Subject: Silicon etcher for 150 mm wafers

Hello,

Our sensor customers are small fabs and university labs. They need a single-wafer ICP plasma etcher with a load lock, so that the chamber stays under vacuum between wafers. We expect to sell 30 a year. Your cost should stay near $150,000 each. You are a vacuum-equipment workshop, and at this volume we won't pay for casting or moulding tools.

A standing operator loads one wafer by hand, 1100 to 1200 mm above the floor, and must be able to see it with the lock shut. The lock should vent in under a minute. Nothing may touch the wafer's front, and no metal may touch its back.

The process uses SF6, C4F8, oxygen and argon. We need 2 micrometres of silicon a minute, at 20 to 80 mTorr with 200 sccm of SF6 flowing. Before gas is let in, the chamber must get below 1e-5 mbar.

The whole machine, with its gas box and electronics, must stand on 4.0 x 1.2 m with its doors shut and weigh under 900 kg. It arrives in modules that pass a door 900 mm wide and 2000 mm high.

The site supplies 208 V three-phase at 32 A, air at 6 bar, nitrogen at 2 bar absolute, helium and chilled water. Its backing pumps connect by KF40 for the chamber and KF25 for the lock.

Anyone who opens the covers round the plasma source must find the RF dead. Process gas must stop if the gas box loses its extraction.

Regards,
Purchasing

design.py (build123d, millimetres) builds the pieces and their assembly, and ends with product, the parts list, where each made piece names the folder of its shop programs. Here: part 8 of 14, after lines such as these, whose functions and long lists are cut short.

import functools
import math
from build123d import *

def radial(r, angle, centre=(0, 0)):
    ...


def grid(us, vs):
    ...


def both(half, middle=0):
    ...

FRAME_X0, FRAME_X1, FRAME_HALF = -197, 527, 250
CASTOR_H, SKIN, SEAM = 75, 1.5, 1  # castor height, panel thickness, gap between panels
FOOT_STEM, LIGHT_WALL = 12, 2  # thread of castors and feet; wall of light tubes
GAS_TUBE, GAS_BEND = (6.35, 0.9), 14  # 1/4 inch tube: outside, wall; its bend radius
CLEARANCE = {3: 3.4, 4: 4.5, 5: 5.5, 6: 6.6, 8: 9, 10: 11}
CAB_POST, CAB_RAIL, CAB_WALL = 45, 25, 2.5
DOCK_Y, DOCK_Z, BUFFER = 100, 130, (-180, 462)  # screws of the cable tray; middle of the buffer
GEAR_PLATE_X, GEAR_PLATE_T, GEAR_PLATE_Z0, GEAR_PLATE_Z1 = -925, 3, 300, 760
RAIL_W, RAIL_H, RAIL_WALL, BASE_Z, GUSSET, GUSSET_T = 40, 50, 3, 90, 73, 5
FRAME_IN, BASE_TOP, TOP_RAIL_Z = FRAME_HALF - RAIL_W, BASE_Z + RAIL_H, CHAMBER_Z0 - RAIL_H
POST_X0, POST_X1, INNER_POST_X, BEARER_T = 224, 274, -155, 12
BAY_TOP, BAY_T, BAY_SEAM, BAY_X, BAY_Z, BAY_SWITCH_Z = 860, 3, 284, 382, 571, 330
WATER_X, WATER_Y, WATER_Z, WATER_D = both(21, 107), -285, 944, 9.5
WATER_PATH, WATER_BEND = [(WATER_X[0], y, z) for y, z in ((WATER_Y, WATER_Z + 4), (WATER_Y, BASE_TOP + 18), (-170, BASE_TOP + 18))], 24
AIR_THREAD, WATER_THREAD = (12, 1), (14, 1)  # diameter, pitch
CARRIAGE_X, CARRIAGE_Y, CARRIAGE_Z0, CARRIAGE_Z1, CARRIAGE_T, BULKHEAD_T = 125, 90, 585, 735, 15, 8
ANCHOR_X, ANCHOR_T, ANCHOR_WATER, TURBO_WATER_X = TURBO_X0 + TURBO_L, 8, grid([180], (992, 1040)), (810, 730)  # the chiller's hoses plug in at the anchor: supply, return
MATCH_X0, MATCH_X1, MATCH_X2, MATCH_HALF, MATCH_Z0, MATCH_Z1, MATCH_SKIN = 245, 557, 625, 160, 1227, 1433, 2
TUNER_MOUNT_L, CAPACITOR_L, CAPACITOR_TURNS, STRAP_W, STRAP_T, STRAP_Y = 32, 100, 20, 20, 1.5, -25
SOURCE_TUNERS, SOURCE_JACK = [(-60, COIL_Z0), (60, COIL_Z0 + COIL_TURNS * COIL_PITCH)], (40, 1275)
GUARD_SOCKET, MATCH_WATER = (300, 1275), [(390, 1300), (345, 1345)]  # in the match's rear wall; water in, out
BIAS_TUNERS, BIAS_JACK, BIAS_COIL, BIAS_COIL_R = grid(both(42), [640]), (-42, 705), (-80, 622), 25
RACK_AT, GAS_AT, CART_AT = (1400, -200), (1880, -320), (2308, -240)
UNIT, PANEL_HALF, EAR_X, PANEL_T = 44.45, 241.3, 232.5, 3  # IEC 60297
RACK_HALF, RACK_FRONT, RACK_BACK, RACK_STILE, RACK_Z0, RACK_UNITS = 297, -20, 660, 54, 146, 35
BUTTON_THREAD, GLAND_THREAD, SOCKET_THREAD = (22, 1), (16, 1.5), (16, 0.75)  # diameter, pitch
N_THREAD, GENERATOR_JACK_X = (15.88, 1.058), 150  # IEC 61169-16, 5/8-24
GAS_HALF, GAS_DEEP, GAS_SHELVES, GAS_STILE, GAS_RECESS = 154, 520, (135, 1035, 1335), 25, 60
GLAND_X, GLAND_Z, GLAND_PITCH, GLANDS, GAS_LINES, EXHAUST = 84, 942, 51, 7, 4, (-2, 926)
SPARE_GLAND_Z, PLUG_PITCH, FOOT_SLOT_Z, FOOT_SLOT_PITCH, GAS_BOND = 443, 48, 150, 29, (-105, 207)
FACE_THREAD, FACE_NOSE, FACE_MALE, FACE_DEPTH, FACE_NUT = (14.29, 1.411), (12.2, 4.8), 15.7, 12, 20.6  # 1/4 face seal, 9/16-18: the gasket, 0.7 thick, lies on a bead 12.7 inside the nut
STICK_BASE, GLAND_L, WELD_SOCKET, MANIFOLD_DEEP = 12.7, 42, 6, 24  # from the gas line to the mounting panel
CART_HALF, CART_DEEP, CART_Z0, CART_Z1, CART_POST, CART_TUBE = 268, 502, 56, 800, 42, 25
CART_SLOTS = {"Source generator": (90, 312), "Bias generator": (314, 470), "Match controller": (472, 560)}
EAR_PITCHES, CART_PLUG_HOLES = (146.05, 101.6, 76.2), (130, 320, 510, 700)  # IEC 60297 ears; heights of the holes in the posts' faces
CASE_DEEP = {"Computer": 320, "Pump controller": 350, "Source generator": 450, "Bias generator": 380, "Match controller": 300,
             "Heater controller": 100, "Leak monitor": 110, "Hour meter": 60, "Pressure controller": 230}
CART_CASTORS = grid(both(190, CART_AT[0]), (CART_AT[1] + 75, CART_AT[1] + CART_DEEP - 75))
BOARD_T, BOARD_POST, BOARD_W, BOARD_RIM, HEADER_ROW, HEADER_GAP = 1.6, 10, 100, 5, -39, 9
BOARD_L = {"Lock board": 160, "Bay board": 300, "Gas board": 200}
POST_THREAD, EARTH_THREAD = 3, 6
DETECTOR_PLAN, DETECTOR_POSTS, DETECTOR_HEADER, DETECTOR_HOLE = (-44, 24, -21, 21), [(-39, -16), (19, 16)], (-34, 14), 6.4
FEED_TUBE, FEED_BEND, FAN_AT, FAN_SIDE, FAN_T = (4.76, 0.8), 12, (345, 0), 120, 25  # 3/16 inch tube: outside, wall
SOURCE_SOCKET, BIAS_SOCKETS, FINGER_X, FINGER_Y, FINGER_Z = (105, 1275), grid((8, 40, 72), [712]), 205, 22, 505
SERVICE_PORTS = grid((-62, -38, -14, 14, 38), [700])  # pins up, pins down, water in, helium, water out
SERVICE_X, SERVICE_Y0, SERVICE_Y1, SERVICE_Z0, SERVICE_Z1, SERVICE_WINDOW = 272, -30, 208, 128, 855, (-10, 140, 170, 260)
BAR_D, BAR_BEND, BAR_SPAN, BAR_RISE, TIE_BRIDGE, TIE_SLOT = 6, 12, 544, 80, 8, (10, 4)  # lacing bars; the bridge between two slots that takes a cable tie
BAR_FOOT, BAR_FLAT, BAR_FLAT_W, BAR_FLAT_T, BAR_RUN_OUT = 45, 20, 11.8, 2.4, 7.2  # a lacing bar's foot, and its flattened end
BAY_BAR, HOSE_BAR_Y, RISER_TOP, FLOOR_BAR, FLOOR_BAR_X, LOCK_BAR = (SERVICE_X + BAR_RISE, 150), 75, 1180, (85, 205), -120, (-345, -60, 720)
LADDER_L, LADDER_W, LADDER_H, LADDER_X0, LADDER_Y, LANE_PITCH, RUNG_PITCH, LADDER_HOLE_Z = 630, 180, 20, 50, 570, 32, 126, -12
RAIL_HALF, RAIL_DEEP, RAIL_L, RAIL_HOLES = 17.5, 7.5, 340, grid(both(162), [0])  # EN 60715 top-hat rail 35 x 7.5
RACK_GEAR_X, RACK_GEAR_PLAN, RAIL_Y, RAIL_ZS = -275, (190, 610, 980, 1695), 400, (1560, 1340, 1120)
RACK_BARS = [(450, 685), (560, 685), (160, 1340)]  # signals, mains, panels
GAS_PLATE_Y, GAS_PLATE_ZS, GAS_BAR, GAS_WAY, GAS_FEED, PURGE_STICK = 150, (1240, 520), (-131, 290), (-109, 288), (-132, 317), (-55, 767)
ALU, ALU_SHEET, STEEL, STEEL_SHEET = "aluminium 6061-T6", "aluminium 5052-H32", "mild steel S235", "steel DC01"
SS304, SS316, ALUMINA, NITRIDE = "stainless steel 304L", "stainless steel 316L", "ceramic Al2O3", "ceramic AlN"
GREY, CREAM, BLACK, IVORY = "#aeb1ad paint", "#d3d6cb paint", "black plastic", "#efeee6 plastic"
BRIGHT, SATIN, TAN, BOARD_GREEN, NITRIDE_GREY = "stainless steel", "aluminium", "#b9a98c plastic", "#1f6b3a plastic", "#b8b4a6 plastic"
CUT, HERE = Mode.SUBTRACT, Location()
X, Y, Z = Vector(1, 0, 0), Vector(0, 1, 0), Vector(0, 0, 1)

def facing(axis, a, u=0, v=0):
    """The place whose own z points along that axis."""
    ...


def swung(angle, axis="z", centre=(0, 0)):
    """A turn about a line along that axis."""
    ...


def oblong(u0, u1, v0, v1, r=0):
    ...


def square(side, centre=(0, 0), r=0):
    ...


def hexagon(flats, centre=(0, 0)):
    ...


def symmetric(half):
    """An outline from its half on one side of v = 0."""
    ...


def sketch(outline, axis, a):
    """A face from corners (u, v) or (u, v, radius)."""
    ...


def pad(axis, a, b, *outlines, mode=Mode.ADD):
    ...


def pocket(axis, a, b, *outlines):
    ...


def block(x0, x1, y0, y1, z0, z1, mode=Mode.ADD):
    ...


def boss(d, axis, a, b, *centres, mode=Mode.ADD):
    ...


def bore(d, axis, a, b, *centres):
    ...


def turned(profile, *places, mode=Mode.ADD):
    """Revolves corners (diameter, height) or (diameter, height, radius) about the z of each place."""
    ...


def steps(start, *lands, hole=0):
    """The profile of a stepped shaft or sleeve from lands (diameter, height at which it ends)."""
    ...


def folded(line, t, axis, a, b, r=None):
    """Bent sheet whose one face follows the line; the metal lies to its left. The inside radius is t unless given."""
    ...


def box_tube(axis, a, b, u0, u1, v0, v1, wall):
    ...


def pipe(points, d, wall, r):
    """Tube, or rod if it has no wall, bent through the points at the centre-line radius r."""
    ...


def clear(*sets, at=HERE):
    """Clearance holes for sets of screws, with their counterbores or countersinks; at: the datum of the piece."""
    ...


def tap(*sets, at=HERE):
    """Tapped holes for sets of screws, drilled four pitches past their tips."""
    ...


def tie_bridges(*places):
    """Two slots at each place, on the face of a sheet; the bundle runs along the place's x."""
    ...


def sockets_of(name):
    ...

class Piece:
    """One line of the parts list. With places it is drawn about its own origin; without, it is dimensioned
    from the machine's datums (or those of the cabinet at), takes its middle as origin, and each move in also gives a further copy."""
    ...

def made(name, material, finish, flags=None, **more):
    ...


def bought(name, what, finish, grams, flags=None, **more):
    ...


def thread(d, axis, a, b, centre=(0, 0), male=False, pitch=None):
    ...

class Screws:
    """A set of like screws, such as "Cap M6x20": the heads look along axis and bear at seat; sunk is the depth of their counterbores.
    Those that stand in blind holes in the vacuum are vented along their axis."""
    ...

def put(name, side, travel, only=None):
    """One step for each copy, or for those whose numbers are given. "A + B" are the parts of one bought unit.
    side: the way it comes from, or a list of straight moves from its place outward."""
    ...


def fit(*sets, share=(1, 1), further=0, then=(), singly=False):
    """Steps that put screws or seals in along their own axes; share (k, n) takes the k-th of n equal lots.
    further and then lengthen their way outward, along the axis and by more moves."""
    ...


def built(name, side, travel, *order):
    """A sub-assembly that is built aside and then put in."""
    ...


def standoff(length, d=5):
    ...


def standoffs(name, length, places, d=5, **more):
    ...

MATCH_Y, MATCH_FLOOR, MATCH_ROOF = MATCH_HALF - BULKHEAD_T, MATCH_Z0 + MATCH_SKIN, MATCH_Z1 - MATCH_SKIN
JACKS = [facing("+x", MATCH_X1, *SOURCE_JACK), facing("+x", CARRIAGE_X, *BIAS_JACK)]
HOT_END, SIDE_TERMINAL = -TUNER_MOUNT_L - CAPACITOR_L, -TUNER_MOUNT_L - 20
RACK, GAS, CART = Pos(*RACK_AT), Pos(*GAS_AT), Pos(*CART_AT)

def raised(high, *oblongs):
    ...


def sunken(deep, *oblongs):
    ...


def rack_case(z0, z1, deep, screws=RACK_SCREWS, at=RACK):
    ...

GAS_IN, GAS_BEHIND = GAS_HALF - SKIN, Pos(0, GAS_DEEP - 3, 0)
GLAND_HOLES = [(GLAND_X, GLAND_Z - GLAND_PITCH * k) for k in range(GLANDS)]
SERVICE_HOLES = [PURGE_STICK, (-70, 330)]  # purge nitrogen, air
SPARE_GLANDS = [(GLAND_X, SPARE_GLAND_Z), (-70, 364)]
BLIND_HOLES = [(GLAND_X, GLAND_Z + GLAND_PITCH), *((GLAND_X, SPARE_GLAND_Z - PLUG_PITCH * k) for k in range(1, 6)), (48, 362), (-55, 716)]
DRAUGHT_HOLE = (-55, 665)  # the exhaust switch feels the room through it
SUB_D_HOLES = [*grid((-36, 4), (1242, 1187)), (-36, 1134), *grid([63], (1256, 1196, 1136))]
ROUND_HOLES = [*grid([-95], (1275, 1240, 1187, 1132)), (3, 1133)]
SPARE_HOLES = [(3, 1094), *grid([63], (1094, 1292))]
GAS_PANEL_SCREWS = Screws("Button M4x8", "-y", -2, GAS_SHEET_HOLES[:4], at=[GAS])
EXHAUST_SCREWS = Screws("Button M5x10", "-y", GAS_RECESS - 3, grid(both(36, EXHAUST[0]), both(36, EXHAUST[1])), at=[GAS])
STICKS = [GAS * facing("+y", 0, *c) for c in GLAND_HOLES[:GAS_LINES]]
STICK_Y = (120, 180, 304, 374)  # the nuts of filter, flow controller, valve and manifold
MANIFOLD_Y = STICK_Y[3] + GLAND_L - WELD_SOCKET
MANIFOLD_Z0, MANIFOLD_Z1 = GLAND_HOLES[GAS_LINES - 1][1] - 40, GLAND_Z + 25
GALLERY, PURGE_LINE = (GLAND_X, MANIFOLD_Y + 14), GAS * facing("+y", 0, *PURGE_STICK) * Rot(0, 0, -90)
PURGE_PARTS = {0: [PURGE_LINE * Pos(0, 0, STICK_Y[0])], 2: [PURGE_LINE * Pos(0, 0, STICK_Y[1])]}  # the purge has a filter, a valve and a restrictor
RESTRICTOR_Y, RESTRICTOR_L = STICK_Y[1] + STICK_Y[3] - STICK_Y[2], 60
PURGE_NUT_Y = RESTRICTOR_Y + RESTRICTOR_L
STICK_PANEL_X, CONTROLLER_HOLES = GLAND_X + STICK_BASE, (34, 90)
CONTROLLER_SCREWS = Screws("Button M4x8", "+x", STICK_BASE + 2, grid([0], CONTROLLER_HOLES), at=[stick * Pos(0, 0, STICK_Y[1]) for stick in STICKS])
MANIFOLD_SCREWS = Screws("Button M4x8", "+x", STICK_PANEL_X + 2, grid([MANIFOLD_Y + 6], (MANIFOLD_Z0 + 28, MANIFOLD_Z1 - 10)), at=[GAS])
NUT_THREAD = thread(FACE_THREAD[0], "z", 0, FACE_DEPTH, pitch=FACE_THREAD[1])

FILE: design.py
@made("Connector panel", ALU_SHEET, CREAM, at=GAS)
def make_connector_panel():
    """Laser-cut."""
    with BuildPart() as p:
        pad("y", -2, 0, oblong(-128, 128, 1060, 1316, 2))
        pocket("y", -2, 0, *(oblong(*both(5, x), *both(16, z)) for x, z in SUB_D_HOLES))
        bore(SOCKET_THREAD[0], "y", -2, 0, *ROUND_HOLES)
        bore(6, "y", -2, 0, SPARE_HOLES[0])
        bore(4, "y", -2, 0, *SPARE_HOLES[1:])
        clear(GAS_PANEL_SCREWS, at=GAS)
    return p.part


@bought("Signal socket", "snap-in D-sub 15 socket", "#77756a plastic", 10, places=[GAS * Pos(x, 0, z) for x, z in SUB_D_HOLES])
def make_signal_socket():
    with BuildPart() as p:
        pad("y", -3, -2, oblong(-6.5, 6.5, -20, 20, 1))
        pad("y", -9, -3, oblong(-4, 4, -12.5, 12.5, 2.5))
        block(-4.9, 4.9, -2, 12, -15.9, 15.9)
        pad("z", -4, 4, [(-5.5, 0.05), (5.5, 0.05), (4.4, 8), (-4.4, 8)])
    return p.part


@bought("Round socket", "circular panel socket, M16 x 0.75", "#77756a paint", 16, places=[GAS * facing("-y", -2, *c) for c in ROUND_HOLES], threads=[thread(16, "z", 0, -10, male=True, pitch=0.75)])
def make_round_socket():
    with BuildPart() as p:
        turned(steps(-14, (16, 0), (24, 2), (18, 10)))
        bore(14, "z", 3, 10)
    return p.part


@bought("Exhaust spigot", "duct spigot 40 on a square flange 96", BRIGHT, 270, {"material": "stainless steel 304"}, at=GAS)
def make_exhaust_spigot():
    with BuildPart() as p:
        pad("y", GAS_RECESS - 3, GAS_RECESS, square(96, EXHAUST, 8))
        boss(40, "y", GAS_RECESS - 53, GAS_RECESS, EXHAUST)
        bore(36, "y", 0, GAS_RECESS, EXHAUST)
        clear(EXHAUST_SCREWS, at=GAS)
    return p.part


@Piece("Gland", {"bought": "GLAND M16", "finish": "chrome"}, places=[GAS * facing("-y", GAS_RECESS, *c) for c in GLAND_HOLES + SERVICE_HOLES + SPARE_GLANDS])
def make_gland():
    with BuildPart() as p:
        turned([(0, -8), (16, -8), (16, 0), (15.2, 0), (15.2, 9), (19, 9), (19, 25, 4), (11, 25), (11, 22), (0, 22)])
        pad("z", 0, 3.5, hexagon(19))
        pad("z", 9, 16, hexagon(19.2))
        bore(6.27, "z", -8, 25)
    return p.part


@bought("Blind plug", "blanking plug M16 x 1.5", BLACK, 2, places=[GAS * facing("-y", GAS_RECESS, *c) for c in BLIND_HOLES], threads=[thread(16, "z", 0, -8, male=True, pitch=1.5)])
def make_blind_plug():
    with BuildPart() as p:
        turned([(0, -8), (16, -8), (16, 0), (20, 0), (20, 3, 1.5), (0, 3)])
    return p.part


@bought("Exhaust switch", "differential air pressure switch 24 V 1 A, shut from 20 Pa under the room, on a vented nose M16 x 1.5", BLACK, 60,
        places=[GAS * facing("+y", GAS_RECESS + 5, *DRAUGHT_HOLE)], threads=[thread(GLAND_THREAD[0], "z", 0, -8, male=True, pitch=GLAND_THREAD[1])])
def make_exhaust_switch():
    """The extraction draws 70 m3/h through the slots in front and behind, which takes 30 Pa"""
    with BuildPart() as p:
        turned(steps(-8, (GLAND_THREAD[0], 0), (22, 6), (52, 32)))
        bore(3, "z", -8, 6)
        bore(3, "z", 26, 32, (16, 0))
        sockets_of("Exhaust switch")
    return p.part


@made("Blanking rod", SS316, BRIGHT, places=[GAS * facing("+y", 5, *c) for c in GLAND_HOLES[GAS_LINES:] + SPARE_GLANDS])
def make_blanking_rod():
    """Sawn 1/4 rod; it shuts the gland of a line that has no stick."""
    with BuildPart() as p:
        boss(GAS_TUBE[0], "z", 0, GAS_RECESS + 10)
    return p.part


@made("Inlet tube", SS316, BRIGHT, places=[GAS * facing("+y", 5, *c) for c in GLAND_HOLES[:GAS_LINES] + SERVICE_HOLES])
def make_inlet_tube():
    """Sawn 1/4 tube, electropolished."""
    with BuildPart() as p:
        turned(steps(0, (6.35, STICK_Y[0] + 5), hole=4.55))
    return p.part


def gas_part(length, body):
    """Along z: a swivel nut at its start, and a male end whose nose bears on the gasket in the nut that starts a length further on."""
    tip = length + FACE_DEPTH
    pad("z", 0, FACE_NUT, hexagon(19.05))
    turned(steps(FACE_NUT, (body, tip - FACE_MALE - 6), (16, tip - FACE_MALE), (FACE_THREAD[0], tip - FACE_NOSE[1]), (FACE_NOSE[0], tip)))


def gas_ends(length, inlet=(FACE_THREAD[0], FACE_DEPTH)):
    turned(steps(0, inlet, (4.6, length + FACE_DEPTH)), mode=CUT)


def nose_thread(length):
    tip = length + FACE_DEPTH
    return thread(FACE_THREAD[0], "z", tip - FACE_MALE, tip - FACE_NOSE[1], male=True, pitch=FACE_THREAD[1])


def in_stick(name, what, finish, grams, k, *tapped):
    threads = [nose_thread(STICK_Y[k + 1] - STICK_Y[k]), *[NUT_THREAD] * bool(k), *tapped]
    return bought(name, what, finish, grams, places=[stick * Pos(0, 0, STICK_Y[k]) for stick in STICKS] + PURGE_PARTS.get(k, []), threads=threads)


@in_stick("Gas filter", "in-line gas filter, 1/4 tube to face seal", BRIGHT, 110, 0)
def make_gas_filter():
    with BuildPart() as p:
        gas_part(STICK_Y[1] - STICK_Y[0], 22)
        gas_ends(STICK_Y[1] - STICK_Y[0], (GAS_TUBE[0], 10))
    return p.part


@in_stick("Flow controller", "mass flow controller 100 to 300 sccm, 15 V 3 W, 1/4 face seals", "#c9c6b4 paint", 900, 1,
          *(thread(4, "x", STICK_BASE, STICK_BASE - 8, (0, z)) for z in CONTROLLER_HOLES))
def make_flow_controller():
    with BuildPart() as p:
        gas_part(STICK_Y[2] - STICK_Y[1], 14)
        block(-115, STICK_BASE, -19, 19, 24, 100)
        bore(4, "x", STICK_BASE - 8.5, STICK_BASE, *grid([0], CONTROLLER_HOLES))
        gas_ends(STICK_Y[2] - STICK_Y[1])
        sockets_of("Flow controller")
    return p.part


@in_stick("Gas valve", "pneumatic diaphragm valve, spring shut, 1/4 face seals", BRIGHT, 280, 2)
def make_gas_valve():
    with BuildPart() as p:
        gas_part(STICK_Y[3] - STICK_Y[2], 14)
        block(-14, STICK_BASE, -14, 14, 26, 54)
        turned(steps(14, (20, 28), (34, 66), (10, 74)), facing("-x", 0, 0, 40))
        gas_ends(STICK_Y[3] - STICK_Y[2])
        sockets_of("Gas valve")
    return p.part


@bought("Purge restrictor", "check valve with a 0.1 orifice, 260 sccm of nitrogen at 2 bar, 1/4 face seals", BRIGHT, 90, {"material": SS316},
        places=[PURGE_LINE * Pos(0, 0, RESTRICTOR_Y)], threads=[nose_thread(RESTRICTOR_L), NUT_THREAD])
def make_purge_restrictor():
    """It holds the purge to the flow of one stick, and keeps process gas out of the nitrogen"""
    with BuildPart() as p:
        gas_part(RESTRICTOR_L, 19)
        gas_ends(RESTRICTOR_L)
        turned(steps(FACE_DEPTH + 2, (GAS_TUBE[0], FACE_DEPTH + 3), hole=0.1))
    return p.part


@made("Gas manifold", SS316, BRIGHT, at=GAS)
def make_gas_manifold():
    """Milled, gun-drilled, electropolished; each of its ports is a weld socket"""
    with BuildPart() as p:
        block(*both(STICK_BASE, GLAND_X), MANIFOLD_Y, MANIFOLD_Y + MANIFOLD_DEEP, MANIFOLD_Z0, MANIFOLD_Z1)
        turned(steps(0, (6.4, WELD_SOCKET), (4.5, GALLERY[1] - MANIFOLD_Y)), *(facing("+y", MANIFOLD_Y, *c) for c in GLAND_HOLES[:GAS_LINES]), mode=CUT)
        turned(steps(MANIFOLD_Z0, (6.4, MANIFOLD_Z0 + 8), (5, GLAND_Z + 5)), Pos(*GALLERY), mode=CUT)
        turned(steps(0, (6.4, 7), (4.5, STICK_BASE)), facing("+x", GLAND_X - STICK_BASE, GALLERY[1], PURGE_STICK[1]), mode=CUT)
        tap(MANIFOLD_SCREWS, at=GAS)
    return p.part


@bought("Manifold gland", "1/4 face seal tube gland with swivel female nut and retained nickel gasket", BRIGHT, 42, {"material": SS316},
        places=[*(stick * Pos(0, 0, STICK_Y[3]) for stick in STICKS), PURGE_LINE * Pos(0, 0, PURGE_NUT_Y)], threads=[NUT_THREAD])
def make_manifold_gland():
    """The nut slides back over the tube, so that no valve has to be turned."""
    with BuildPart() as p:
        pad("z", 0, FACE_NUT, hexagon(19.05))
        boss(GAS_TUBE[0], "z", FACE_NUT, GLAND_L - 1)
        turned(steps(0, (FACE_THREAD[0], FACE_DEPTH), (4.6, GLAND_L)), mode=CUT)
    return p.part


@made("Stick panel", STEEL_SHEET, GREY, at=GAS)
def make_stick_panel():
    """Laser-cut and folded; welded to the box's side, it carries flow controllers and manifold"""
    z0, z1 = MANIFOLD_Z0 - 10, MANIFOLD_Z1 + 25
    with BuildPart() as p:
        folded([(GAS_IN, z1), (STICK_PANEL_X, z1), (STICK_PANEL_X, z0), (GAS_IN, z0)], 2, "y", STICK_Y[1] + 20, MANIFOLD_Y + MANIFOLD_DEEP)
        pocket("x", STICK_PANEL_X, STICK_PANEL_X + 2, oblong(STICK_Y[2] - 15, MANIFOLD_Y - 8, z0 + 25, z1 - 25, 10))  # room for the spanners
        clear(CONTROLLER_SCREWS, MANIFOLD_SCREWS, at=GAS)
    return p.part


# ---- Generator cart

CART_IN, CART_TURN = CART_HALF - CART_POST, swung(180, "z", (0, CART_DEEP / 2))
CART_HOLES = [z for slot_ends, pitch in zip(CART_SLOTS.values(), EAR_PITCHES) for z in both(pitch / 2, sum(slot_ends) / 2)]
CART_SCREWS = Screws("Button M6x12", "-y", -PANEL_T, grid(both(EAR_X), CART_HOLES), at=[CART])


@made("Cart post", STEEL, CREAM, at=CART, also=[swung(180, "z", (0, CART_TUBE / 2))])
def make_cart_post():
    """Sawn flat bar, tapped through; the generators hang on it by their ears."""
    with BuildPart() as p:
        block(CART_IN, CART_HALF, 0, CART_TUBE, CART_Z0, CART_Z1)
        bore(6, "y", 0, CART_TUBE, *grid([EAR_X], CART_HOLES))
        bore(7, "y", 0, CART_TUBE, *grid([CART_HALF - 13], CART_PLUG_HOLES))
    return p.part


@made("Cart rail", STEEL, CREAM, places=[CART * Pos(0, CART_DEEP / 2, z) * Rot(0, 0, 90 * k) * Pos(0, (CART_HALF if k % 2 else CART_DEEP / 2) - CART_TUBE / 2)
                                         for z, k in (*grid([CART_Z0], (1, 2, 3)), (CART_Z1 - CART_TUBE, 2))])
def make_cart_rail():
    """Sawn."""
    with BuildPart() as p:
        box_tube("x", -CART_IN, CART_IN, *both(CART_TUBE / 2), 0, CART_TUBE, LIGHT_WALL)
    return p.part


@made("Cart bearer", STEEL, CREAM, at=CART, also=[CART_TURN])
def make_cart_bearer():
    """Sawn flat bar, tapped M12"""
    holes = [(x - CART_AT[0], y - CART_AT[1]) for x, y in CART_CASTORS[::2]]
    with BuildPart() as p:
        block(*both(CART_HALF - CART_TUBE), *both(35, holes[0][1]), CASTOR_H, CASTOR_H + 8)
        bore(FOOT_STEM, "z", CASTOR_H, CASTOR_H + 8, *holes)
        earth_holes(CART * CART_TURN)
    return p.part


GENERATOR_JACKS = {name: facing("+y", CASE_DEEP[name], GENERATOR_JACK_X, sum(CART_SLOTS[name]) / 2) for name in ("Source generator", "Bias generator")}


def jack_thread(name):
    x, y, z = GENERATOR_JACKS[name].position
    return [thread(N_THREAD[0], "y", y + 8, y + 18, (x, z), male=True, pitch=N_THREAD[1])]


def generator(name, dial, knob, switches):
    """The front has a moving-coil meter, a ten-turn knob and switches; the RF jack is behind."""
    with BuildPart() as p:
        rack_case(*CART_SLOTS[name], CASE_DEEP[name], CART_SCREWS, CART)
        raised(5, dial, *switches)
        sunken(-1, (dial[0] + 4, dial[1] - 4, dial[2] + 14, dial[3] - 4))
        turned(steps(0, (40, 4), (24, 24)), facing("-y", -PANEL_T, *knob))
        if name != "Bias generator":
            sunken(1, *((*both(1, x), *CART_SLOTS[name]) for x in both(195)))  # seams of the ears
        if name == "Source generator":
            boss(6, "y", -PANEL_T - 1.5, 0, *grid(both(175), (105, 200, 296)), *grid((-90, 0), [105]))  # screws of the front
            boss(24, "z", CASTOR_H + 8, CART_SLOTS[name][0] + 2, *grid(both(150), (75, CART_DEEP - 75)))  # its feet stand on the cart's bearers
        if name == "Bias generator":  # a half-width case in a full-width plate
            raised(2, (-108, 108, CART_SLOTS[name][0] + 3, CART_SLOTS[name][1] - 3))
        if name in GENERATOR_JACKS:
            turned(steps(0, (14, 8), (N_THREAD[0], 18)), GENERATOR_JACKS[name])
        sockets_of(name)
    return p.part


@bought("Source generator", "RF generator 13.56 MHz 1000 W, 19 inch, 208 V 2000 W", "#b4b9ac paint", 34000, at=CART, threads=jack_thread("Source generator"))
def make_source_generator():
    return generator("Source generator", (-74, 52, 212, 280), (120, 150), [(-156, -116, 200, 268), (-22, 4, 145, 160), (58, 72, 140, 165)])


@bought("Bias generator", "RF generator 13.56 MHz 300 W, 19 inch, 208 V 700 W", "#b4b9ac paint", 14000, at=CART, threads=jack_thread("Bias generator"))
def make_bias_generator():
    return generator("Bias generator", (-74, 6, 406, 452), (52, 364), [(*both(4, x), *both(4, z)) for x, z in (*grid((32, 54, 76), (420, 442)), *grid((-66, -36, -6), [360]))])


@bought("Match controller", "automatic match controller, 19 inch 2U, 208 V 60 W", "#b4b9ac paint", 4500, at=CART)
def make_match_controller():
    return generator("Match controller", (-45, 50, 492, 542), (102, 516), [(*both(7, x), 502, 528) for x in (-162, -90, 180)])


# ---- Boards

LOCK_GEAR, BAY_GEAR, BAY_BACK = facing("+x", GEAR_PLATE_X), facing("+x", SERVICE_X), facing("-x", SERVICE_X - GEAR_PLATE_T) * Rot(0, 0, 180)
RACK_GEAR, GAS_GEAR = RACK * facing("+x", RACK_GEAR_X), GAS * facing("+y", GAS_PLATE_Y) * Rot(0, 0, 180)
BOARDS = {name: place * Pos(0, 0, BOARD_POST) for name, place in (
    ("Lock board", LOCK_GEAR * Pos(LOCK_BAR[1] + 20, LOCK_BAR[2] - 62) * Rot(0, 0, 180)), ("Bay board", BAY_GEAR * Pos(BAY_BAR[1], 640) * Rot(0, 0, 90)), ("Gas board", GAS_GEAR * Pos(40, GAS_PLATE_ZS[0])))}
DETECTORS = [jack * Pos(0, 0, -BULKHEAD_T - BOARD_POST) * Rot(180, 0, 0) for jack in JACKS]
BOARD_HOLES = {name: grid((*both(long / 2 - BOARD_RIM), *[0] * (long > 200)), both(BOARD_W / 2 - BOARD_RIM)) for name, long in BOARD_L.items()}
BOARD_SCREWS = {name: Screws("Button M3x6", "+z", BOARD_T, BOARD_HOLES[name], at=[place]) for name, place in BOARDS.items()}
DETECTOR_SCREWS = Screws("Button M3x6", "+z", BOARD_T, DETECTOR_POSTS, on=["frame", "electrode"], at=DETECTORS)
POST_SCREWS = [name for screws in (*BOARD_SCREWS.values(), DETECTOR_SCREWS) for name in screws.names]
POST_FEET = [place * Pos(0, 0, -BOARD_T - BOARD_POST) for screws in (*BOARD_SCREWS.values(), DETECTOR_SCREWS) for place in screws.places]


def flow_nets(name):
    return ["+15V", "N15V", "GND", f"{name}_SET", f"{name}_READ"]


# The headers of each board in their row, and the net of each pin. V24 is the supply behind the board's fuse; A and B are the RS-485 pair.
SUPPLY, LINK, DATA, DETECTOR_NETS = ["+24V", "GND", "+15V", "N15V"], ["+24V", "GND", "A", "B"], ["A", "B", "GND"], ["+15V", "GND", "MAGNITUDE", "PHASE"]
RF_LOOP, GAS_LOOP = ["RF_LOOP1", "RF_LOOP2"], ["GAS_LOOP1", "GAS_LOOP2"]  # the guard relays close both; GUARD2 is live while both frame panels and both bay panels are on
GAS_PILOTS = ["SAFE24", *(f"GAS{k}" for k in range(1, GAS_LINES + 1)), "PURGE"]
HEADERS = {
    "Lock board": {"link": LINK, "slit": ["V24", "SLIT_DOWN", "SLIT_UP", "V24", "SLIT_SHUT", "V24", "SLIT_OPEN"], "motor": ["ARM_A1", "ARM_A2", "ARM_B1", "ARM_B2"],
                   "valves": ["V24", "PUMP", "V24", "VENT", "FAST_VENT"], "sensors": ["V24", "GND", "HOME", "V24", "GND", "PIRANI"], "lid": ["V24", "GND", "LID"]},
    "Bay board": {"supply": SUPPLY, "link": LINK, "data": [*DATA, *RF_LOOP, *GAS_LOOP], "guards": ["V24", *sorted([f"GUARD{k}" for k in range(1, 5)] * 2), "GUARD5"],
                  "switches": ["V24", "LIFT_UP", "V24", "LIFT_DOWN", "V24", "PINS_UP", "V24", "PINS_DOWN"], "chuck": ["GUARD2", "GND", "CLAMP", "REVERSE"], "helium": flow_nets("HELIUM"),
                  "pilots": ["GUARD2", "RAISE", "LOWER", "PINS", "V24", "BYPASS", "FORELINE", "SAFE24", "INLET"], "purge": ["V24", "PURGE", *flow_nets("PURGE")],
                  "source": ["V24", "GND", "PENNING", "V24", "GND", "ENDPOINT"],
                  "vacuum": ["V24", "GND", "CHAMBER", "GUARD5", "GUARDS", "V24", "GND", "BACKING", "V24", "VENT"], "service": DATA},
    "Gas board": {"panel": ["V24", *DATA], **{f"flow {k}": flow_nets(f"GAS{k}") for k in range(1, GAS_LINES + 1)},
                  "pilots": [*GAS_PILOTS, "GAS_LOOP2", "COVER", "COVER", "SAFE24"], "data": [*DATA, *GAS_LOOP], "supply": SUPPLY},
}


def header_pitch(header):
    """Supplies come on pluggable terminals, all else on JST XH."""
    return 3.81 if header in ("supply", "link") else 2.5


def header_places(board):
    """The middle of each header; the row leaves room for a screw in its middle."""
    x, places = 3 * BOARD_RIM - BOARD_L[board] / 2, {}
    for header, nets in HEADERS[board].items():
        long = header_pitch(header) * (len(nets) - 1)
        if len(BOARD_HOLES[board]) > 4 and x < HEADER_GAP and x + long > -HEADER_GAP:
            x = HEADER_GAP
        places[header] = (x + long / 2, HEADER_ROW)
        x += long + HEADER_GAP - 1
    return places


def post_holes(at=HERE):
    turned(steps(-BULKHEAD_T, (POST_THREAD, 0)), *(at.inverse() * foot for foot in POST_FEET), mode=CUT)


def control_board(name):
    with BuildPart() as p:
        pad("z", 0, BOARD_T, oblong(*both(BOARD_L[name] / 2), *both(BOARD_W / 2)))
        bore(3.2, "z", 0, BOARD_T, *BOARD_HOLES[name])
    return p.part


@made("Lock board", "FR4", BOARD_GREEN, places=[BOARDS["Lock board"]])
def make_lock_board():
    """Arm drive, three valves, lid, home and slit switches, and the lock's gauge."""
    return control_board("Lock board")


@made("Bay board", "FR4", BOARD_GREEN, places=[BOARDS["Bay board"]])
def make_bay_board():
    """Lifts, valves, helium, chuck and gauges; its relays free RF, gas and the throttle's motor while the guards are shut, water flows, the source is cool and the chamber is pumped.
    Both lifts and the chuck's high voltage are fed through the switches of the frame and bay panels."""
    return control_board("Bay board")


@made("Gas board", "FR4", BOARD_GREEN, places=[BOARDS["Gas board"]])
def make_gas_board():
    """Four flow controllers and five pilots, which are fed through the bay's guard relay, the cover switch and the exhaust switch."""
    return control_board("Gas board")


@made("Detector board", "FR4", BOARD_GREEN, places=DETECTORS, on=["frame", "electrode"])
def make_detector_board():
    """It compares the voltage and current of the RF feed that passes through it."""
    with BuildPart() as p:
        pad("z", 0, BOARD_T, oblong(*DETECTOR_PLAN))
        bore(3.2, "z", 0, BOARD_T, *DETECTOR_POSTS)
        bore(DETECTOR_HOLE, "z", 0, BOARD_T)
    return p.part


@standoffs("Board standoff", BOARD_POST, POST_FEET, d=POST_THREAD, on=["frame"] * (len(POST_FEET) - 2) + ["electrode"] * 2)
def make_board_standoff():
    return standoff(BOARD_POST, POST_THREAD)


def post_steps(screws, side, share=(1, 1)):
    lot = len(screws.names) // share[1]
    return put("Board standoff", side, 12, [POST_SCREWS.index(name) + 1 for name in screws.names[(share[0] - 1) * lot:share[0] * lot]])


def board_steps(name, *path):
    return [*post_steps(BOARD_SCREWS[name], list(path)), *put(name, list(path), 0), *fit(BOARD_SCREWS[name], further=20, then=path[1:])]


# ---- Feeds, sockets and fan of the matches

MATCH_SOCKETS = [facing("+x", MATCH_X1, *SOURCE_SOCKET), *(facing("+x", CARRIAGE_X, *c) for c in BIAS_SOCKETS)]
FEED_R = FEED_TUBE[0] / 2
SOURCE_FEED = [(x, y, SOURCE_JACK[1]) for x, y in (*grid((MATCH_X1 - 10, 400), [SOURCE_JACK[0]]), *grid((400, 360), [STRAP_Y + STRAP_T + FEED_R]))]

BIAS_FEED = [(x, BIAS_JACK[0], z) for x, z in ((CARRIAGE_X - 10, BIAS_JACK[1]), *grid([CARRIAGE_X - BULKHEAD_T + HOT_END - STRAP_T - FEED_R], (BIAS_JACK[1], BIAS_TUNERS[0][1] + 10)))]
FAN_SCREWS = Screws("Button M4x8", "-z", MATCH_Z0, grid(both(52.5, FAN_AT[0]), both(52.5, FAN_AT[1])))
FINGER_SCREWS = Screws("Button M4x8", "+x", CARRIAGE_X + 2, grid(both(12), [CARRIAGE_Z0 + 20]), on="electrode")


@made("Source feed", "copper", "silver")
def make_source_feed():
    """Bent tube, silver plated; it slips over the jack's pin."""
    with BuildPart() as p:
        pipe(SOURCE_FEED, *FEED_TUBE, FEED_BEND)
    return p.part


@made("Bias feed", "copper", "silver", on="electrode")
def make_bias_feed():
    """Bent tube, silver plated; it slips over the jack's pin."""
    with BuildPart() as p:
        pipe(BIAS_FEED, *FEED_TUBE, FEED_BEND)
    return p.part


@bought("Current transformer", "RF current transformer on a toroid 13 x 6, 30 turns", "#b5482f plastic", 4, places=[place * Pos(0, 0, BOARD_T) for place in DETECTORS], on=["frame", "electrode"])
def make_current_transformer():
    with BuildPart() as p:
        turned([(DETECTOR_HOLE, 0), (14, 0), (14, 6, 1), (DETECTOR_HOLE, 6, 1)])
    return p.part


def bulkhead_socket():
    with BuildPart() as p:
        turned(steps(-12, (SOCKET_THREAD[0], 0), (12, 12)))
        pad("z", 0, 3, hexagon(19))
    return p.part


BULKHEAD_THREAD = [thread(SOCKET_THREAD[0], "z", 0, -10, male=True, pitch=SOCKET_THREAD[1])]


@bought("Match socket", "filtered panel socket M12, 8 poles, M16 x 0.75, with a header behind", BRIGHT, 18, places=[*MATCH_SOCKETS[:3], facing("+y", MATCH_HALF, *GUARD_SOCKET)],
        on=["frame", "electrode", "electrode", "frame"], threads=BULKHEAD_THREAD)
def make_match_socket():
    return bulkhead_socket()


@bought("Chuck socket", "two-pole 3 kV push-pull panel socket with RF chokes, M16 x 0.75", BRIGHT, 22, places=MATCH_SOCKETS[3:], on="electrode", threads=BULKHEAD_THREAD)
def make_chuck_socket():
    return bulkhead_socket()


@bought("RF plug", "N plug 50 ohm, crimped", BRIGHT, 32, places=[*JACKS, *(CART * jack for jack in GENERATOR_JACKS.values())], on=["frame", "electrode", "frame", "frame"],
        threads=[thread(N_THREAD[0], "z", 9, 18, pitch=N_THREAD[1])])
def make_rf_plug():
    with BuildPart() as p:
        turned(steps(9, (20, 27), (15, 36), (10, 48)))
        bore(N_THREAD[0], "z", 9, 18)
    return p.part


@bought("Match fan", "fan 120 x 25, 24 V 4 W", BLACK, 160, takes=[FAN_SCREWS])
def make_match_fan():
    z0, z1 = MATCH_FLOOR, MATCH_FLOOR + FAN_T
    with BuildPart() as p:
        pad("z", z0, z1, square(FAN_SIDE, FAN_AT, 6))
        bore(FAN_SIDE - 5, "z", z0, z1, FAN_AT)
        boss(44, "z", z0, z1 - 2, FAN_AT)
        pad("z", z0, z0 + 3, *([radial(20, a - 8, FAN_AT), radial(59, a - 3, FAN_AT), radial(59, a + 3, FAN_AT), radial(20, a + 8, FAN_AT)] for a in range(45, 360, 90)))
        with Locations((*FAN_AT, z0 + 14)), PolarLocations(37, 7):
            Box(36, 24, 1.5, rotation=(35, 0, 0))
        tap(FAN_SCREWS)
        sockets_of("Match fan")
    return p.part


@made("Cable bracket", STEEL_SHEET, "zinc steel", on="electrode")
def make_cable_bracket():
    """Laser-cut and folded; the cables of the bias match are tied to its two fingers."""
    shelf = CARRIAGE_Z0 + 3
    with BuildPart() as p:
        folded([(CARRIAGE_X, shelf + 25), (CARRIAGE_X, shelf), (FINGER_X - 2, shelf), (FINGER_X - 2, FINGER_Z - 10)], 2, "y", *both(FINGER_Y + 5))
        pocket("x", FINGER_X - 2, FINGER_X, oblong(*both(FINGER_Y - 5), FINGER_Z - 20, shelf - 30, 5))
        clear(FINGER_SCREWS)
    return p.part


def detector_steps(k):
    return [*post_steps(DETECTOR_SCREWS, "-x", (k, 2)), *built(f"detector {k}", "-x", 30, *put("Detector board", "-x", 30, [k]), *put("Current transformer", "-x", 30, [k])),
            *fit(DETECTOR_SCREWS, share=(k, 2))]


# ---- Pilots, helium, water, interlocks and earthing

ISLANDS = [BAY_GEAR * Pos(28, 670) * Rot(0, 0, 90), GAS_GEAR * Pos(0, GAS_PLATE_ZS[1])]
TEES = [BAY_GEAR * Pos(28, 520), BAY_GEAR * Pos(-12, 565), LOCK_GEAR * Pos(20, 735) * Rot(0, 0, -90)]
HELIUM_PLACE, CHUCK_SUPPLY_PLACE = BAY_GEAR * Pos(62, 440), BAY_GEAR * Pos(172, 420)
SWITCHES = [*(Location(Plane((POST_X0, side * (FRAME_HALF - SKIN - 16), 400), x_dir=side * Z, z_dir=-X)) for side in (-1, 1)),
            facing("-x", MATCH_X1 - BULKHEAD_T, -50, MATCH_ROOF - 16) * Rot(0, 0, 180), GAS * Pos(-60, GAS_DEEP - 16, GAS_SHELVES[0] + 2),
            *(Location(Plane((POST_X1, side * (FRAME_HALF - SKIN - 16), BAY_SWITCH_Z), x_dir=-side * Z, z_dir=X)) for side in (-1, 1))]  # the last two feel the bay panels
LADDERS = [*(Pos(LADDER_X0 + LADDER_L * (k + 0.5), LADDER_Y, LADDER_H) for k in range(4)),
           *(Pos(LADDER_X0 + LADDER_W * (k + 0.5), LADDER_Y - (LADDER_W + LADDER_L) / 2, LADDER_H) * Rot(0, 0, 90) for k in range(2))]
EARTH_STUDS = [BAY_BACK * Pos(-180, 545), LOCK_GEAR * Pos(-170, 735), GAS_GEAR * Pos(110, GAS_PLATE_ZS[1] - 35), RACK_GEAR * Pos(590, 1200),
               CART * facing("-z", CASTOR_H, -100, CART_DEEP - 75), LADDERS[2] * facing("-y", -LADDER_W / 2, -60, LADDER_HOLE_Z) * Rot(0, 0, 180),
               facing("+x", BULKHEAD_T - CARRIAGE_X, 66, 690) * Rot(0, 0, 180), GAS * facing("-y", GAS_RECESS, *GAS_BOND)]  # the last takes the bond to the site's gas pipes
GAS_PLATE_DROP = Pos(0, 0, GAS_PLATE_ZS[1] - GAS_PLATE_ZS[0])
STATIONS = [18 * k - 46 for k in range(5)]
ISLAND_SCREWS = Screws("Cap M4x16", "+z", 11, [(-62, -22), (62, 22)], sunk=9, at=ISLANDS)
TEE_SCREWS = Screws("Cap M4x16", "+z", 11, [(8, 0)], sunk=9, at=TEES)
HELIUM_SCREWS = Screws("Button M4x8", "+z", 3, [(-12, -46), (12, 46)], at=[HELIUM_PLACE])
CHUCK_SUPPLY_SCREWS = Screws("Button M4x8", "+z", 3, [(-18, -46), (18, 46)], at=[CHUCK_SUPPLY_PLACE])
SWITCH_SCREWS = Screws("Cap M3x12", "+z", 7, [(-11.1, -5.15), (11.1, 5.15)], sunk=3, at=SWITCHES)
WATER_ENDS = [facing("+y", WATER_PATH[-1][1], x, WATER_PATH[-1][2]) for x in WATER_X]


def earth_holes(at=HERE):
    turned(steps(-8, (EARTH_THREAD, 0)), *(at.inverse() * place for place in EARTH_STUDS), mode=CUT)


@made("Service plate", STEEL, GREY)
def make_service_plate():
    """Laser-cut and tapped; welded to both cross rails. Mains lie on its one side, signals and air on the other."""
    x0 = SERVICE_X - GEAR_PLATE_T
    with BuildPart() as p:
        pad("x", x0, SERVICE_X, oblong(SERVICE_Y0, SERVICE_Y1, SERVICE_Z0, SERVICE_Z1, 3))
        pocket("x", x0, SERVICE_X, oblong(*SERVICE_WINDOW, 12))
        tie_bridges(*SERVICE_BRIDGES)
        tap(ISLAND_SCREWS, TEE_SCREWS, HELIUM_SCREWS, CHUCK_SUPPLY_SCREWS, RAIL_SCREWS)
        post_holes()
        earth_holes()
    return p.part


@made("Gas gear plate", STEEL, GREY, at=GAS, also=[GAS_PLATE_DROP])
def make_gas_gear_plate():
    """Laser-cut and tapped; the upper one carries the board, the lower the pilots."""
    with BuildPart() as p:
        block(-GAS_IN, GAS_IN, GAS_PLATE_Y - GEAR_PLATE_T, GAS_PLATE_Y, *both(BOARD_W / 2 + 5, GAS_PLATE_ZS[0]))
        post_holes(GAS)
        tap(ISLAND_SCREWS, at=GAS * GAS_PLATE_DROP)
        earth_holes(GAS * GAS_PLATE_DROP)
    return p.part


@bought("Pilot island", "island of five 5/2 solenoid valves 24 V 1 W with silencers; spring return, but two solenoids and a detent for the electrode; spare ports plugged", SATIN, 520, places=ISLANDS)
def make_pilot_island():
    with BuildPart() as p:
        pad("z", 0, 20, oblong(-68, 68, -28, 28, 2))
        pad("z", 20, 38, *(oblong(*both(8, x), -28, 28, 1) for x in STATIONS))
        clear(ISLAND_SCREWS, at=ISLANDS[0])
        sockets_of("Pilot island")
    return p.part


@bought("Hose tee", "push-in distributor 6 mm, three ways", BLACK, 18, places=TEES)
def make_hose_tee():
    with BuildPart() as p:
        pad("z", 0, 20, oblong(-8, 14, -12, 12, 2))
        bore(4, "y", -12, 12, (0, 12))
        bore(4, "x", -8, 0, (0, 12))
        clear(TEE_SCREWS, at=TEES[0])
        sockets_of("Hose tee")
    return p.part


def footed_case(name, wide, high, screws, place):
    with BuildPart() as p:
        pad("z", 0, 3, oblong(*both(wide / 2), -52, 52, 2))
        pad("z", 3, high, oblong(*both(wide / 2), -40, 40, 2))
        clear(screws, at=place)
        sockets_of(name)
    return p.part


@bought("Helium controller", "helium pressure controller 20 Torr with flow meter and dump valve, metal-sealed, 15 V 4 W", "#c9c6b4 paint", 700, places=[HELIUM_PLACE])
def make_helium_controller():
    return footed_case("Helium controller", 38, 50, HELIUM_SCREWS, HELIUM_PLACE)


@bought("Chuck supply", "bipolar chuck supply module, 24 V 6 W in, 1.5 kV out, reversing", SATIN, 300, places=[CHUCK_SUPPLY_PLACE])
def make_chuck_supply():
    return footed_case("Chuck supply", 56, 36, CHUCK_SUPPLY_SCREWS, CHUCK_SUPPLY_PLACE)


def water_fitting(long):
    """From the 3/8 tube, which enters it by 14, to a 6 mm hose."""
    pad("z", -14, 0, hexagon(17))
    turned(steps(0, (15, long - 10), (12, long)))
    turned(steps(-14, (WATER_D, 0), (4.5, long - 10), (6, long)), mode=CUT)


@bought("Water reducer", "compression reducer 3/8 tube to 6 mm hose", BRIGHT, 40, places=WATER_ENDS[:1])
def make_water_reducer():
    with BuildPart() as p:
        water_fitting(22)
    return p.part


@bought("Flow switch", "in-line water flow switch 2 l/min, 24 V 0.5 A, 3/8 tube to 6 mm hose", BRIGHT, 120, places=WATER_ENDS[1:])
def make_flow_switch():
    with BuildPart() as p:
        pad("z", 6, 46, oblong(-11, 11, -20, 11, 2))
        water_fitting(60)
        sockets_of("Flow switch")
    return p.part


SERVICE_PLACES = [facing("-x", -CARRIAGE_X, *c) * Rot(0, 0, 180) for c in SERVICE_PORTS]
COOLING_PLACES = [facing("+y", MATCH_HALF, *MATCH_WATER[0]) * Rot(0, 0, 90), *(facing("+x", ANCHOR_X + ANCHOR_T, *c) for c in ANCHOR_WATER)]
ELBOW_THREAD = [thread(AIR_THREAD[0], "z", 0, -14, male=True, pitch=AIR_THREAD[1])]


@bought("Service elbow", "bulkhead elbow, 316L, twin ferrules 6 mm, M12 x 1 with lock nut", BRIGHT, 30, places=SERVICE_PLACES + COOLING_PLACES, on=["electrode"] * 5 + ["frame"] * 3, threads=ELBOW_THREAD)
def make_service_elbow():
    with BuildPart() as p:
        turned(steps(-14, (AIR_THREAD[0], 0), (13, 19)))
        pad("z", 0, 4, hexagon(15))
        boss(11, "y", -18, 0, (0, 13))
        turned(steps(-14, (6, -2), (4, 15)), mode=CUT)
        turned(steps(0, (3.5, 8), (6, 18)), facing("-y", 0, 0, 13), mode=CUT)
    return p.part


@bought("Coil flow switch", "bulkhead water flow switch 1 l/min, 24 V 0.5 A, M12 x 1, push-in 6 mm", BRIGHT, 90, places=[facing("+y", MATCH_HALF, *MATCH_WATER[1]) * Rot(0, 0, 90)], threads=ELBOW_THREAD)
def make_coil_flow_switch():
    with BuildPart() as p:
        boss(AIR_THREAD[0], "z", -14, 0)
        pad("z", 0, 5, hexagon(17))
        pad("z", 5, 48, square(22, r=2))
        turned(steps(-14, (6, -2), (4.5, 41)), mode=CUT)
        sockets_of("Coil flow switch")
        bore(4, "y", -11, 0, (0, 38))
    return p.part


@bought("Cover switch", "interlock switch 24 V 1 A with plunger and leads, shut while pressed", BLACK, 12, places=SWITCHES)
def make_cover_switch():
    with BuildPart() as p:
        pad("z", 0, 10, oblong(-15, 15, -9, 9, 2))
        boss(5, "y", 9, 16, (0, 5))
        clear(SWITCH_SCREWS, at=SWITCHES[0])
        sockets_of("Cover switch")
    return p.part


@bought("Earth stud", "earth stud M6 with toothed collar and nut", "brass", 12, places=EARTH_STUDS, on=["frame"] * 6 + ["electrode", "frame"], threads=[thread(EARTH_THREAD, "z", 0, -8, male=True)])
def make_earth_stud():
    with BuildPart() as p:
        boss(EARTH_THREAD, "z", -8, 16)
        for z in (0, 8):
            pad("z", z, z + 5, hexagon(10))
    return p.part


# ---- Switchgear and supplies on rails

RAILS = [BAY_BACK * Pos(-125, 435) * Rot(0, 0, 90), *(RACK_GEAR * Pos(RAIL_Y, z) for z in RAIL_ZS)]
RAIL_SCREWS = Screws("Button M4x8", "+z", 1, RAIL_HOLES, at=RAILS)
ON_RAILS = {  # places; width, height, depth
    "Isolator": ([RAILS[1] * Pos(88, 0)], 72, 80, 70), "Contactor": ([RAILS[1]], 72, 86, 95), "Heater relay": ([RAILS[1] * Pos(-100, 0)], 24, 90, 95),
    "Power supply": ([RAILS[2] * Pos(-90, 0)], 84, 124, 100), "Terminal row": ([RAILS[0], RAILS[3] * Pos(-80, 0), RAILS[3] * Pos(80, 0)], 152, 50, 42),
}
SERVICE_BRIDGES = [BAY_BACK * Pos(-y, z) * Rot(0, 0, 90) for y, z in ((185, 300), (68, 545), (68, 660), (68, 770))]
RACK_BRIDGES = [*(RACK_GEAR * Pos(y, z - 62) * Rot(0, 0, 90) for y, z in zip((338, 410), RAIL_ZS)), *(RACK_GEAR * Pos(y, sum(RAIL_ZS[:2]) / 2) for y in (250, 350, 440))]
FEED_BRIDGES = [RACK_GEAR * Pos(590, z) * Rot(0, 0, 90) for z in (RAIL_ZS[1], sum(RAIL_ZS[:2]) / 2, RAIL_ZS[0])]


@made("Rack gear plate", STEEL_SHEET, GREY, at=RACK)
def make_rack_gear_plate():
    """Laser-cut, folded and tapped; welded to the rack's side."""
    y0, y1, z0, z1 = RACK_GEAR_PLAN
    with BuildPart() as p:
        folded([(2 - RACK_HALF, y0), (RACK_GEAR_X, y0), (RACK_GEAR_X, y1), (2 - RACK_HALF, y1)], 2.5, "z", z0, z1)
        tie_bridges(*(RACK.inverse() * place for place in RACK_BRIDGES + FEED_BRIDGES))
        tap(RAIL_SCREWS, at=RACK)
        earth_holes(RACK)
    return p.part


@bought("Top-hat rail", f"top-hat rail 35 x 7.5 x {RAIL_L}", "zinc steel", 120, places=RAILS)
def make_top_hat_rail():
    with BuildPart() as p:
        pad("x", *both(RAIL_L / 2), [(y, z) for z, y in symmetric([(0, 13.5), (RAIL_DEEP - 1, 13.5), (RAIL_DEEP - 1, RAIL_HALF), (RAIL_DEEP, RAIL_HALF), (RAIL_DEEP, 12.5), (1, 12.5)])])
        bore(CLEARANCE[4], "z", 0, 1, *RAIL_HOLES)
    return p.part


def on_rail(name, what, finish, grams):
    return bought(name, what, finish, grams, places=ON_RAILS[name][0])


def rail_unit(name):
    """A stepped case whose foot snaps behind both lips of the rail."""
    _, wide, high, deep = ON_RAILS[name]
    lip, nose = RAIL_HALF + 0.1, high / 2 - 12
    foot = [(RAIL_DEEP, lip), (RAIL_DEEP - 1.05, lip), (RAIL_DEEP - 1.05, lip - 0.6), (4, lip)]
    with BuildPart() as p:
        pad("x", *both(wide / 2), [(y, z) for z, y in symmetric([*foot, (4, high / 2), (deep - 10, high / 2), (deep - 10, nose), (deep, nose)])])
        sockets_of(name)
    return p.part


ISOLATOR_AT = ON_RAILS["Isolator"][0][0]
ISOLATOR_SHAFT, ISOLATOR_REACH = 52, RACK_AT[1] + RACK_BACK - ISOLATOR_AT.position.Y  # the shaft's height over the rail's foot; its length to the rack's back
ISOLATOR_HANDLE = ISOLATOR_AT * facing("+x", ISOLATOR_REACH + SKIN, 0, ISOLATOR_SHAFT)


@on_rail("Isolator", "side-worked isolating switch with shaft, three poles and earth terminal, 208 V 40 A", IVORY, 290)
def make_isolator():
    with BuildPart() as p:
        add(rail_unit("Isolator"))
        pad("x", 0, ISOLATOR_REACH - 4, square(6, (0, ISOLATOR_SHAFT)))
    return p.part


@bought("Isolator handle", "door-coupled isolator handle for three padlocks, M22 x 1", "#e03a14 plastic", 80, places=[ISOLATOR_HANDLE], threads=[thread(BUTTON_THREAD[0], "z", 0, -10, male=True, pitch=BUTTON_THREAD[1])])
def make_isolator_handle():
    """It lets go of the shaft, and so frees the rack's back, only when it is off."""
    with BuildPart() as p:
        turned(steps(-24, (18, -10), (BUTTON_THREAD[0], 0), (46, 16)))
        pad("z", 0, 5, square(56, r=5))
        pad("z", 16, 34, oblong(-24, 24, -6, 6, 4))
        pocket("z", -24, -4, square(6.2))
        bore(7, "y", -6, 6, *grid((-13, 0, 13), [25]))
    return p.part


@on_rail("Contactor", "contactor, four poles, 208 V 40 A, with holding contact; coil 24 V 5 W with diode", "#3a3b38 plastic", 520)
def make_contactor():
    return rail_unit("Contactor")


@on_rail("Heater relay", "solid-state relay, two poles, 208 V 10 A, on its heat sink; input 24 V", BLACK, 220)
def make_heater_relay():
    return rail_unit("Heater relay")


@on_rail("Power supply", "power supply 208 V to 24 V 240 W and plus and minus 15 V 60 W, each output limited", SATIN, 1250)
def make_power_supply():
    return rail_unit("Power supply")


@on_rail("Terminal row", "terminal row 6 mm2, 24 ways, with plug-in bridges; the earth ways grip the rail", "#8d908c plastic", 340)
def make_terminal_row():
    return rail_unit("Terminal row")


# ---- Lacing bars and cable ladders

BAR_PATHS = {
    "Lock bar": [(GEAR_PLATE_X, *LOCK_BAR[1:]), LOCK_BAR, (*LOCK_BAR[:2], DOCK_Z + CAB_RAIL / 2)],
    "Floor bar": [(x, FLOOR_BAR[0], z) for x, z in ((FRAME_X0 + RAIL_W, BASE_Z + 25), *grid([FLOOR_BAR_X], (BASE_Z + 25, FLOOR_BAR[1])), *grid([POST_X0 + 30], (FLOOR_BAR[1], BASE_TOP)))],
    "Lacing bar": [(0, y, z) for z, y in symmetric([(BAR_D / 2, BAR_SPAN / 2 - BAR_FOOT), *grid((BAR_D / 2, BAR_RISE), [BAR_SPAN / 2])])],
}
LACING_BARS = [*(BAY_GEAR * Pos(y, 562) for y in (BAY_BAR[1], HOSE_BAR_Y)), *(RACK * facing("+x", 2 - RACK_HALF, *c) for c in RACK_BARS)]
ROUND_BARS = [-150 * Y, 110 * X]  # the way of what is fitted behind the bay's bars
LANES, RUNGS = [LANE_PITCH * k for k in range(-2, 3)], [RUNG_PITCH * k for k in range(-2, 3)]
LADDER_CLIP = (RUNG_PITCH / 2, LANES[0])
LADDER_SCREWS = Screws("Button M4x8", "-x", LADDER_L / 2 - 2, grid(both(LADDER_W / 3), [LADDER_HOLE_Z]), at=[*LADDERS[:3], *LADDERS[4:]])


def bent_bar(name):
    with BuildPart() as p:
        pipe(BAR_PATHS[name], BAR_D, 0, BAR_BEND)
    return p.part


def straight_bar(long):
    with BuildPart() as p:
        boss(BAR_D, "z", 0, long)
    return p.part


@made("Lock bar", STEEL, GREY)
def make_lock_bar():
    """Bent rod, from the gear plate to the dock."""
    return bent_bar("Lock bar")


@made("Floor bar", STEEL, GREY)
def make_floor_bar():
    """Bent rod, past the lift cylinder."""
    return bent_bar("Floor bar")


@made("Lacing bar", STEEL, GREY, places=LACING_BARS)
def make_lacing_bar():
    """Bent rod, welded on by its flattened feet: two in the bay, for cables and hoses, and three in the rack."""
    tip = BAR_SPAN / 2 - BAR_FOOT
    heel = tip + BAR_FLAT + BAR_RUN_OUT
    flat = oblong(*both(BAR_FLAT_W / 2), 0, BAR_FLAT_T)
    with BuildPart() as p:
        pipe([(0, heel, BAR_D / 2), *BAR_PATHS["Lacing bar"][1:-1], (0, -heel, BAR_D / 2)], BAR_D, 0, BAR_BEND)
        for side in both(1):
            pad("y", side * tip, side * (tip + BAR_FLAT), flat)
            loft([sketch(flat, "y", side * (tip + BAR_FLAT)), Face(Wire.make_circle(BAR_D / 2, Plane(facing("y", side * heel, 0, BAR_D / 2))))])
    return p.part


@made("Riser bar", STEEL, GREY, places=[Pos(*BAY_BAR, BAY_TOP)])
def make_riser_bar():
    """Sawn rod, behind the pump line."""
    return straight_bar(RISER_TOP - BAY_TOP)


@made("Gas box bar", STEEL, GREY, places=[GAS * Pos(*GAS_BAR, GAS_SHELVES[0])])
def make_gas_box_bar():
    """Sawn rod, through both shelves to the roof."""
    return straight_bar(GAS_SHELVES[2] + 2 - SKIN - GAS_SHELVES[0])
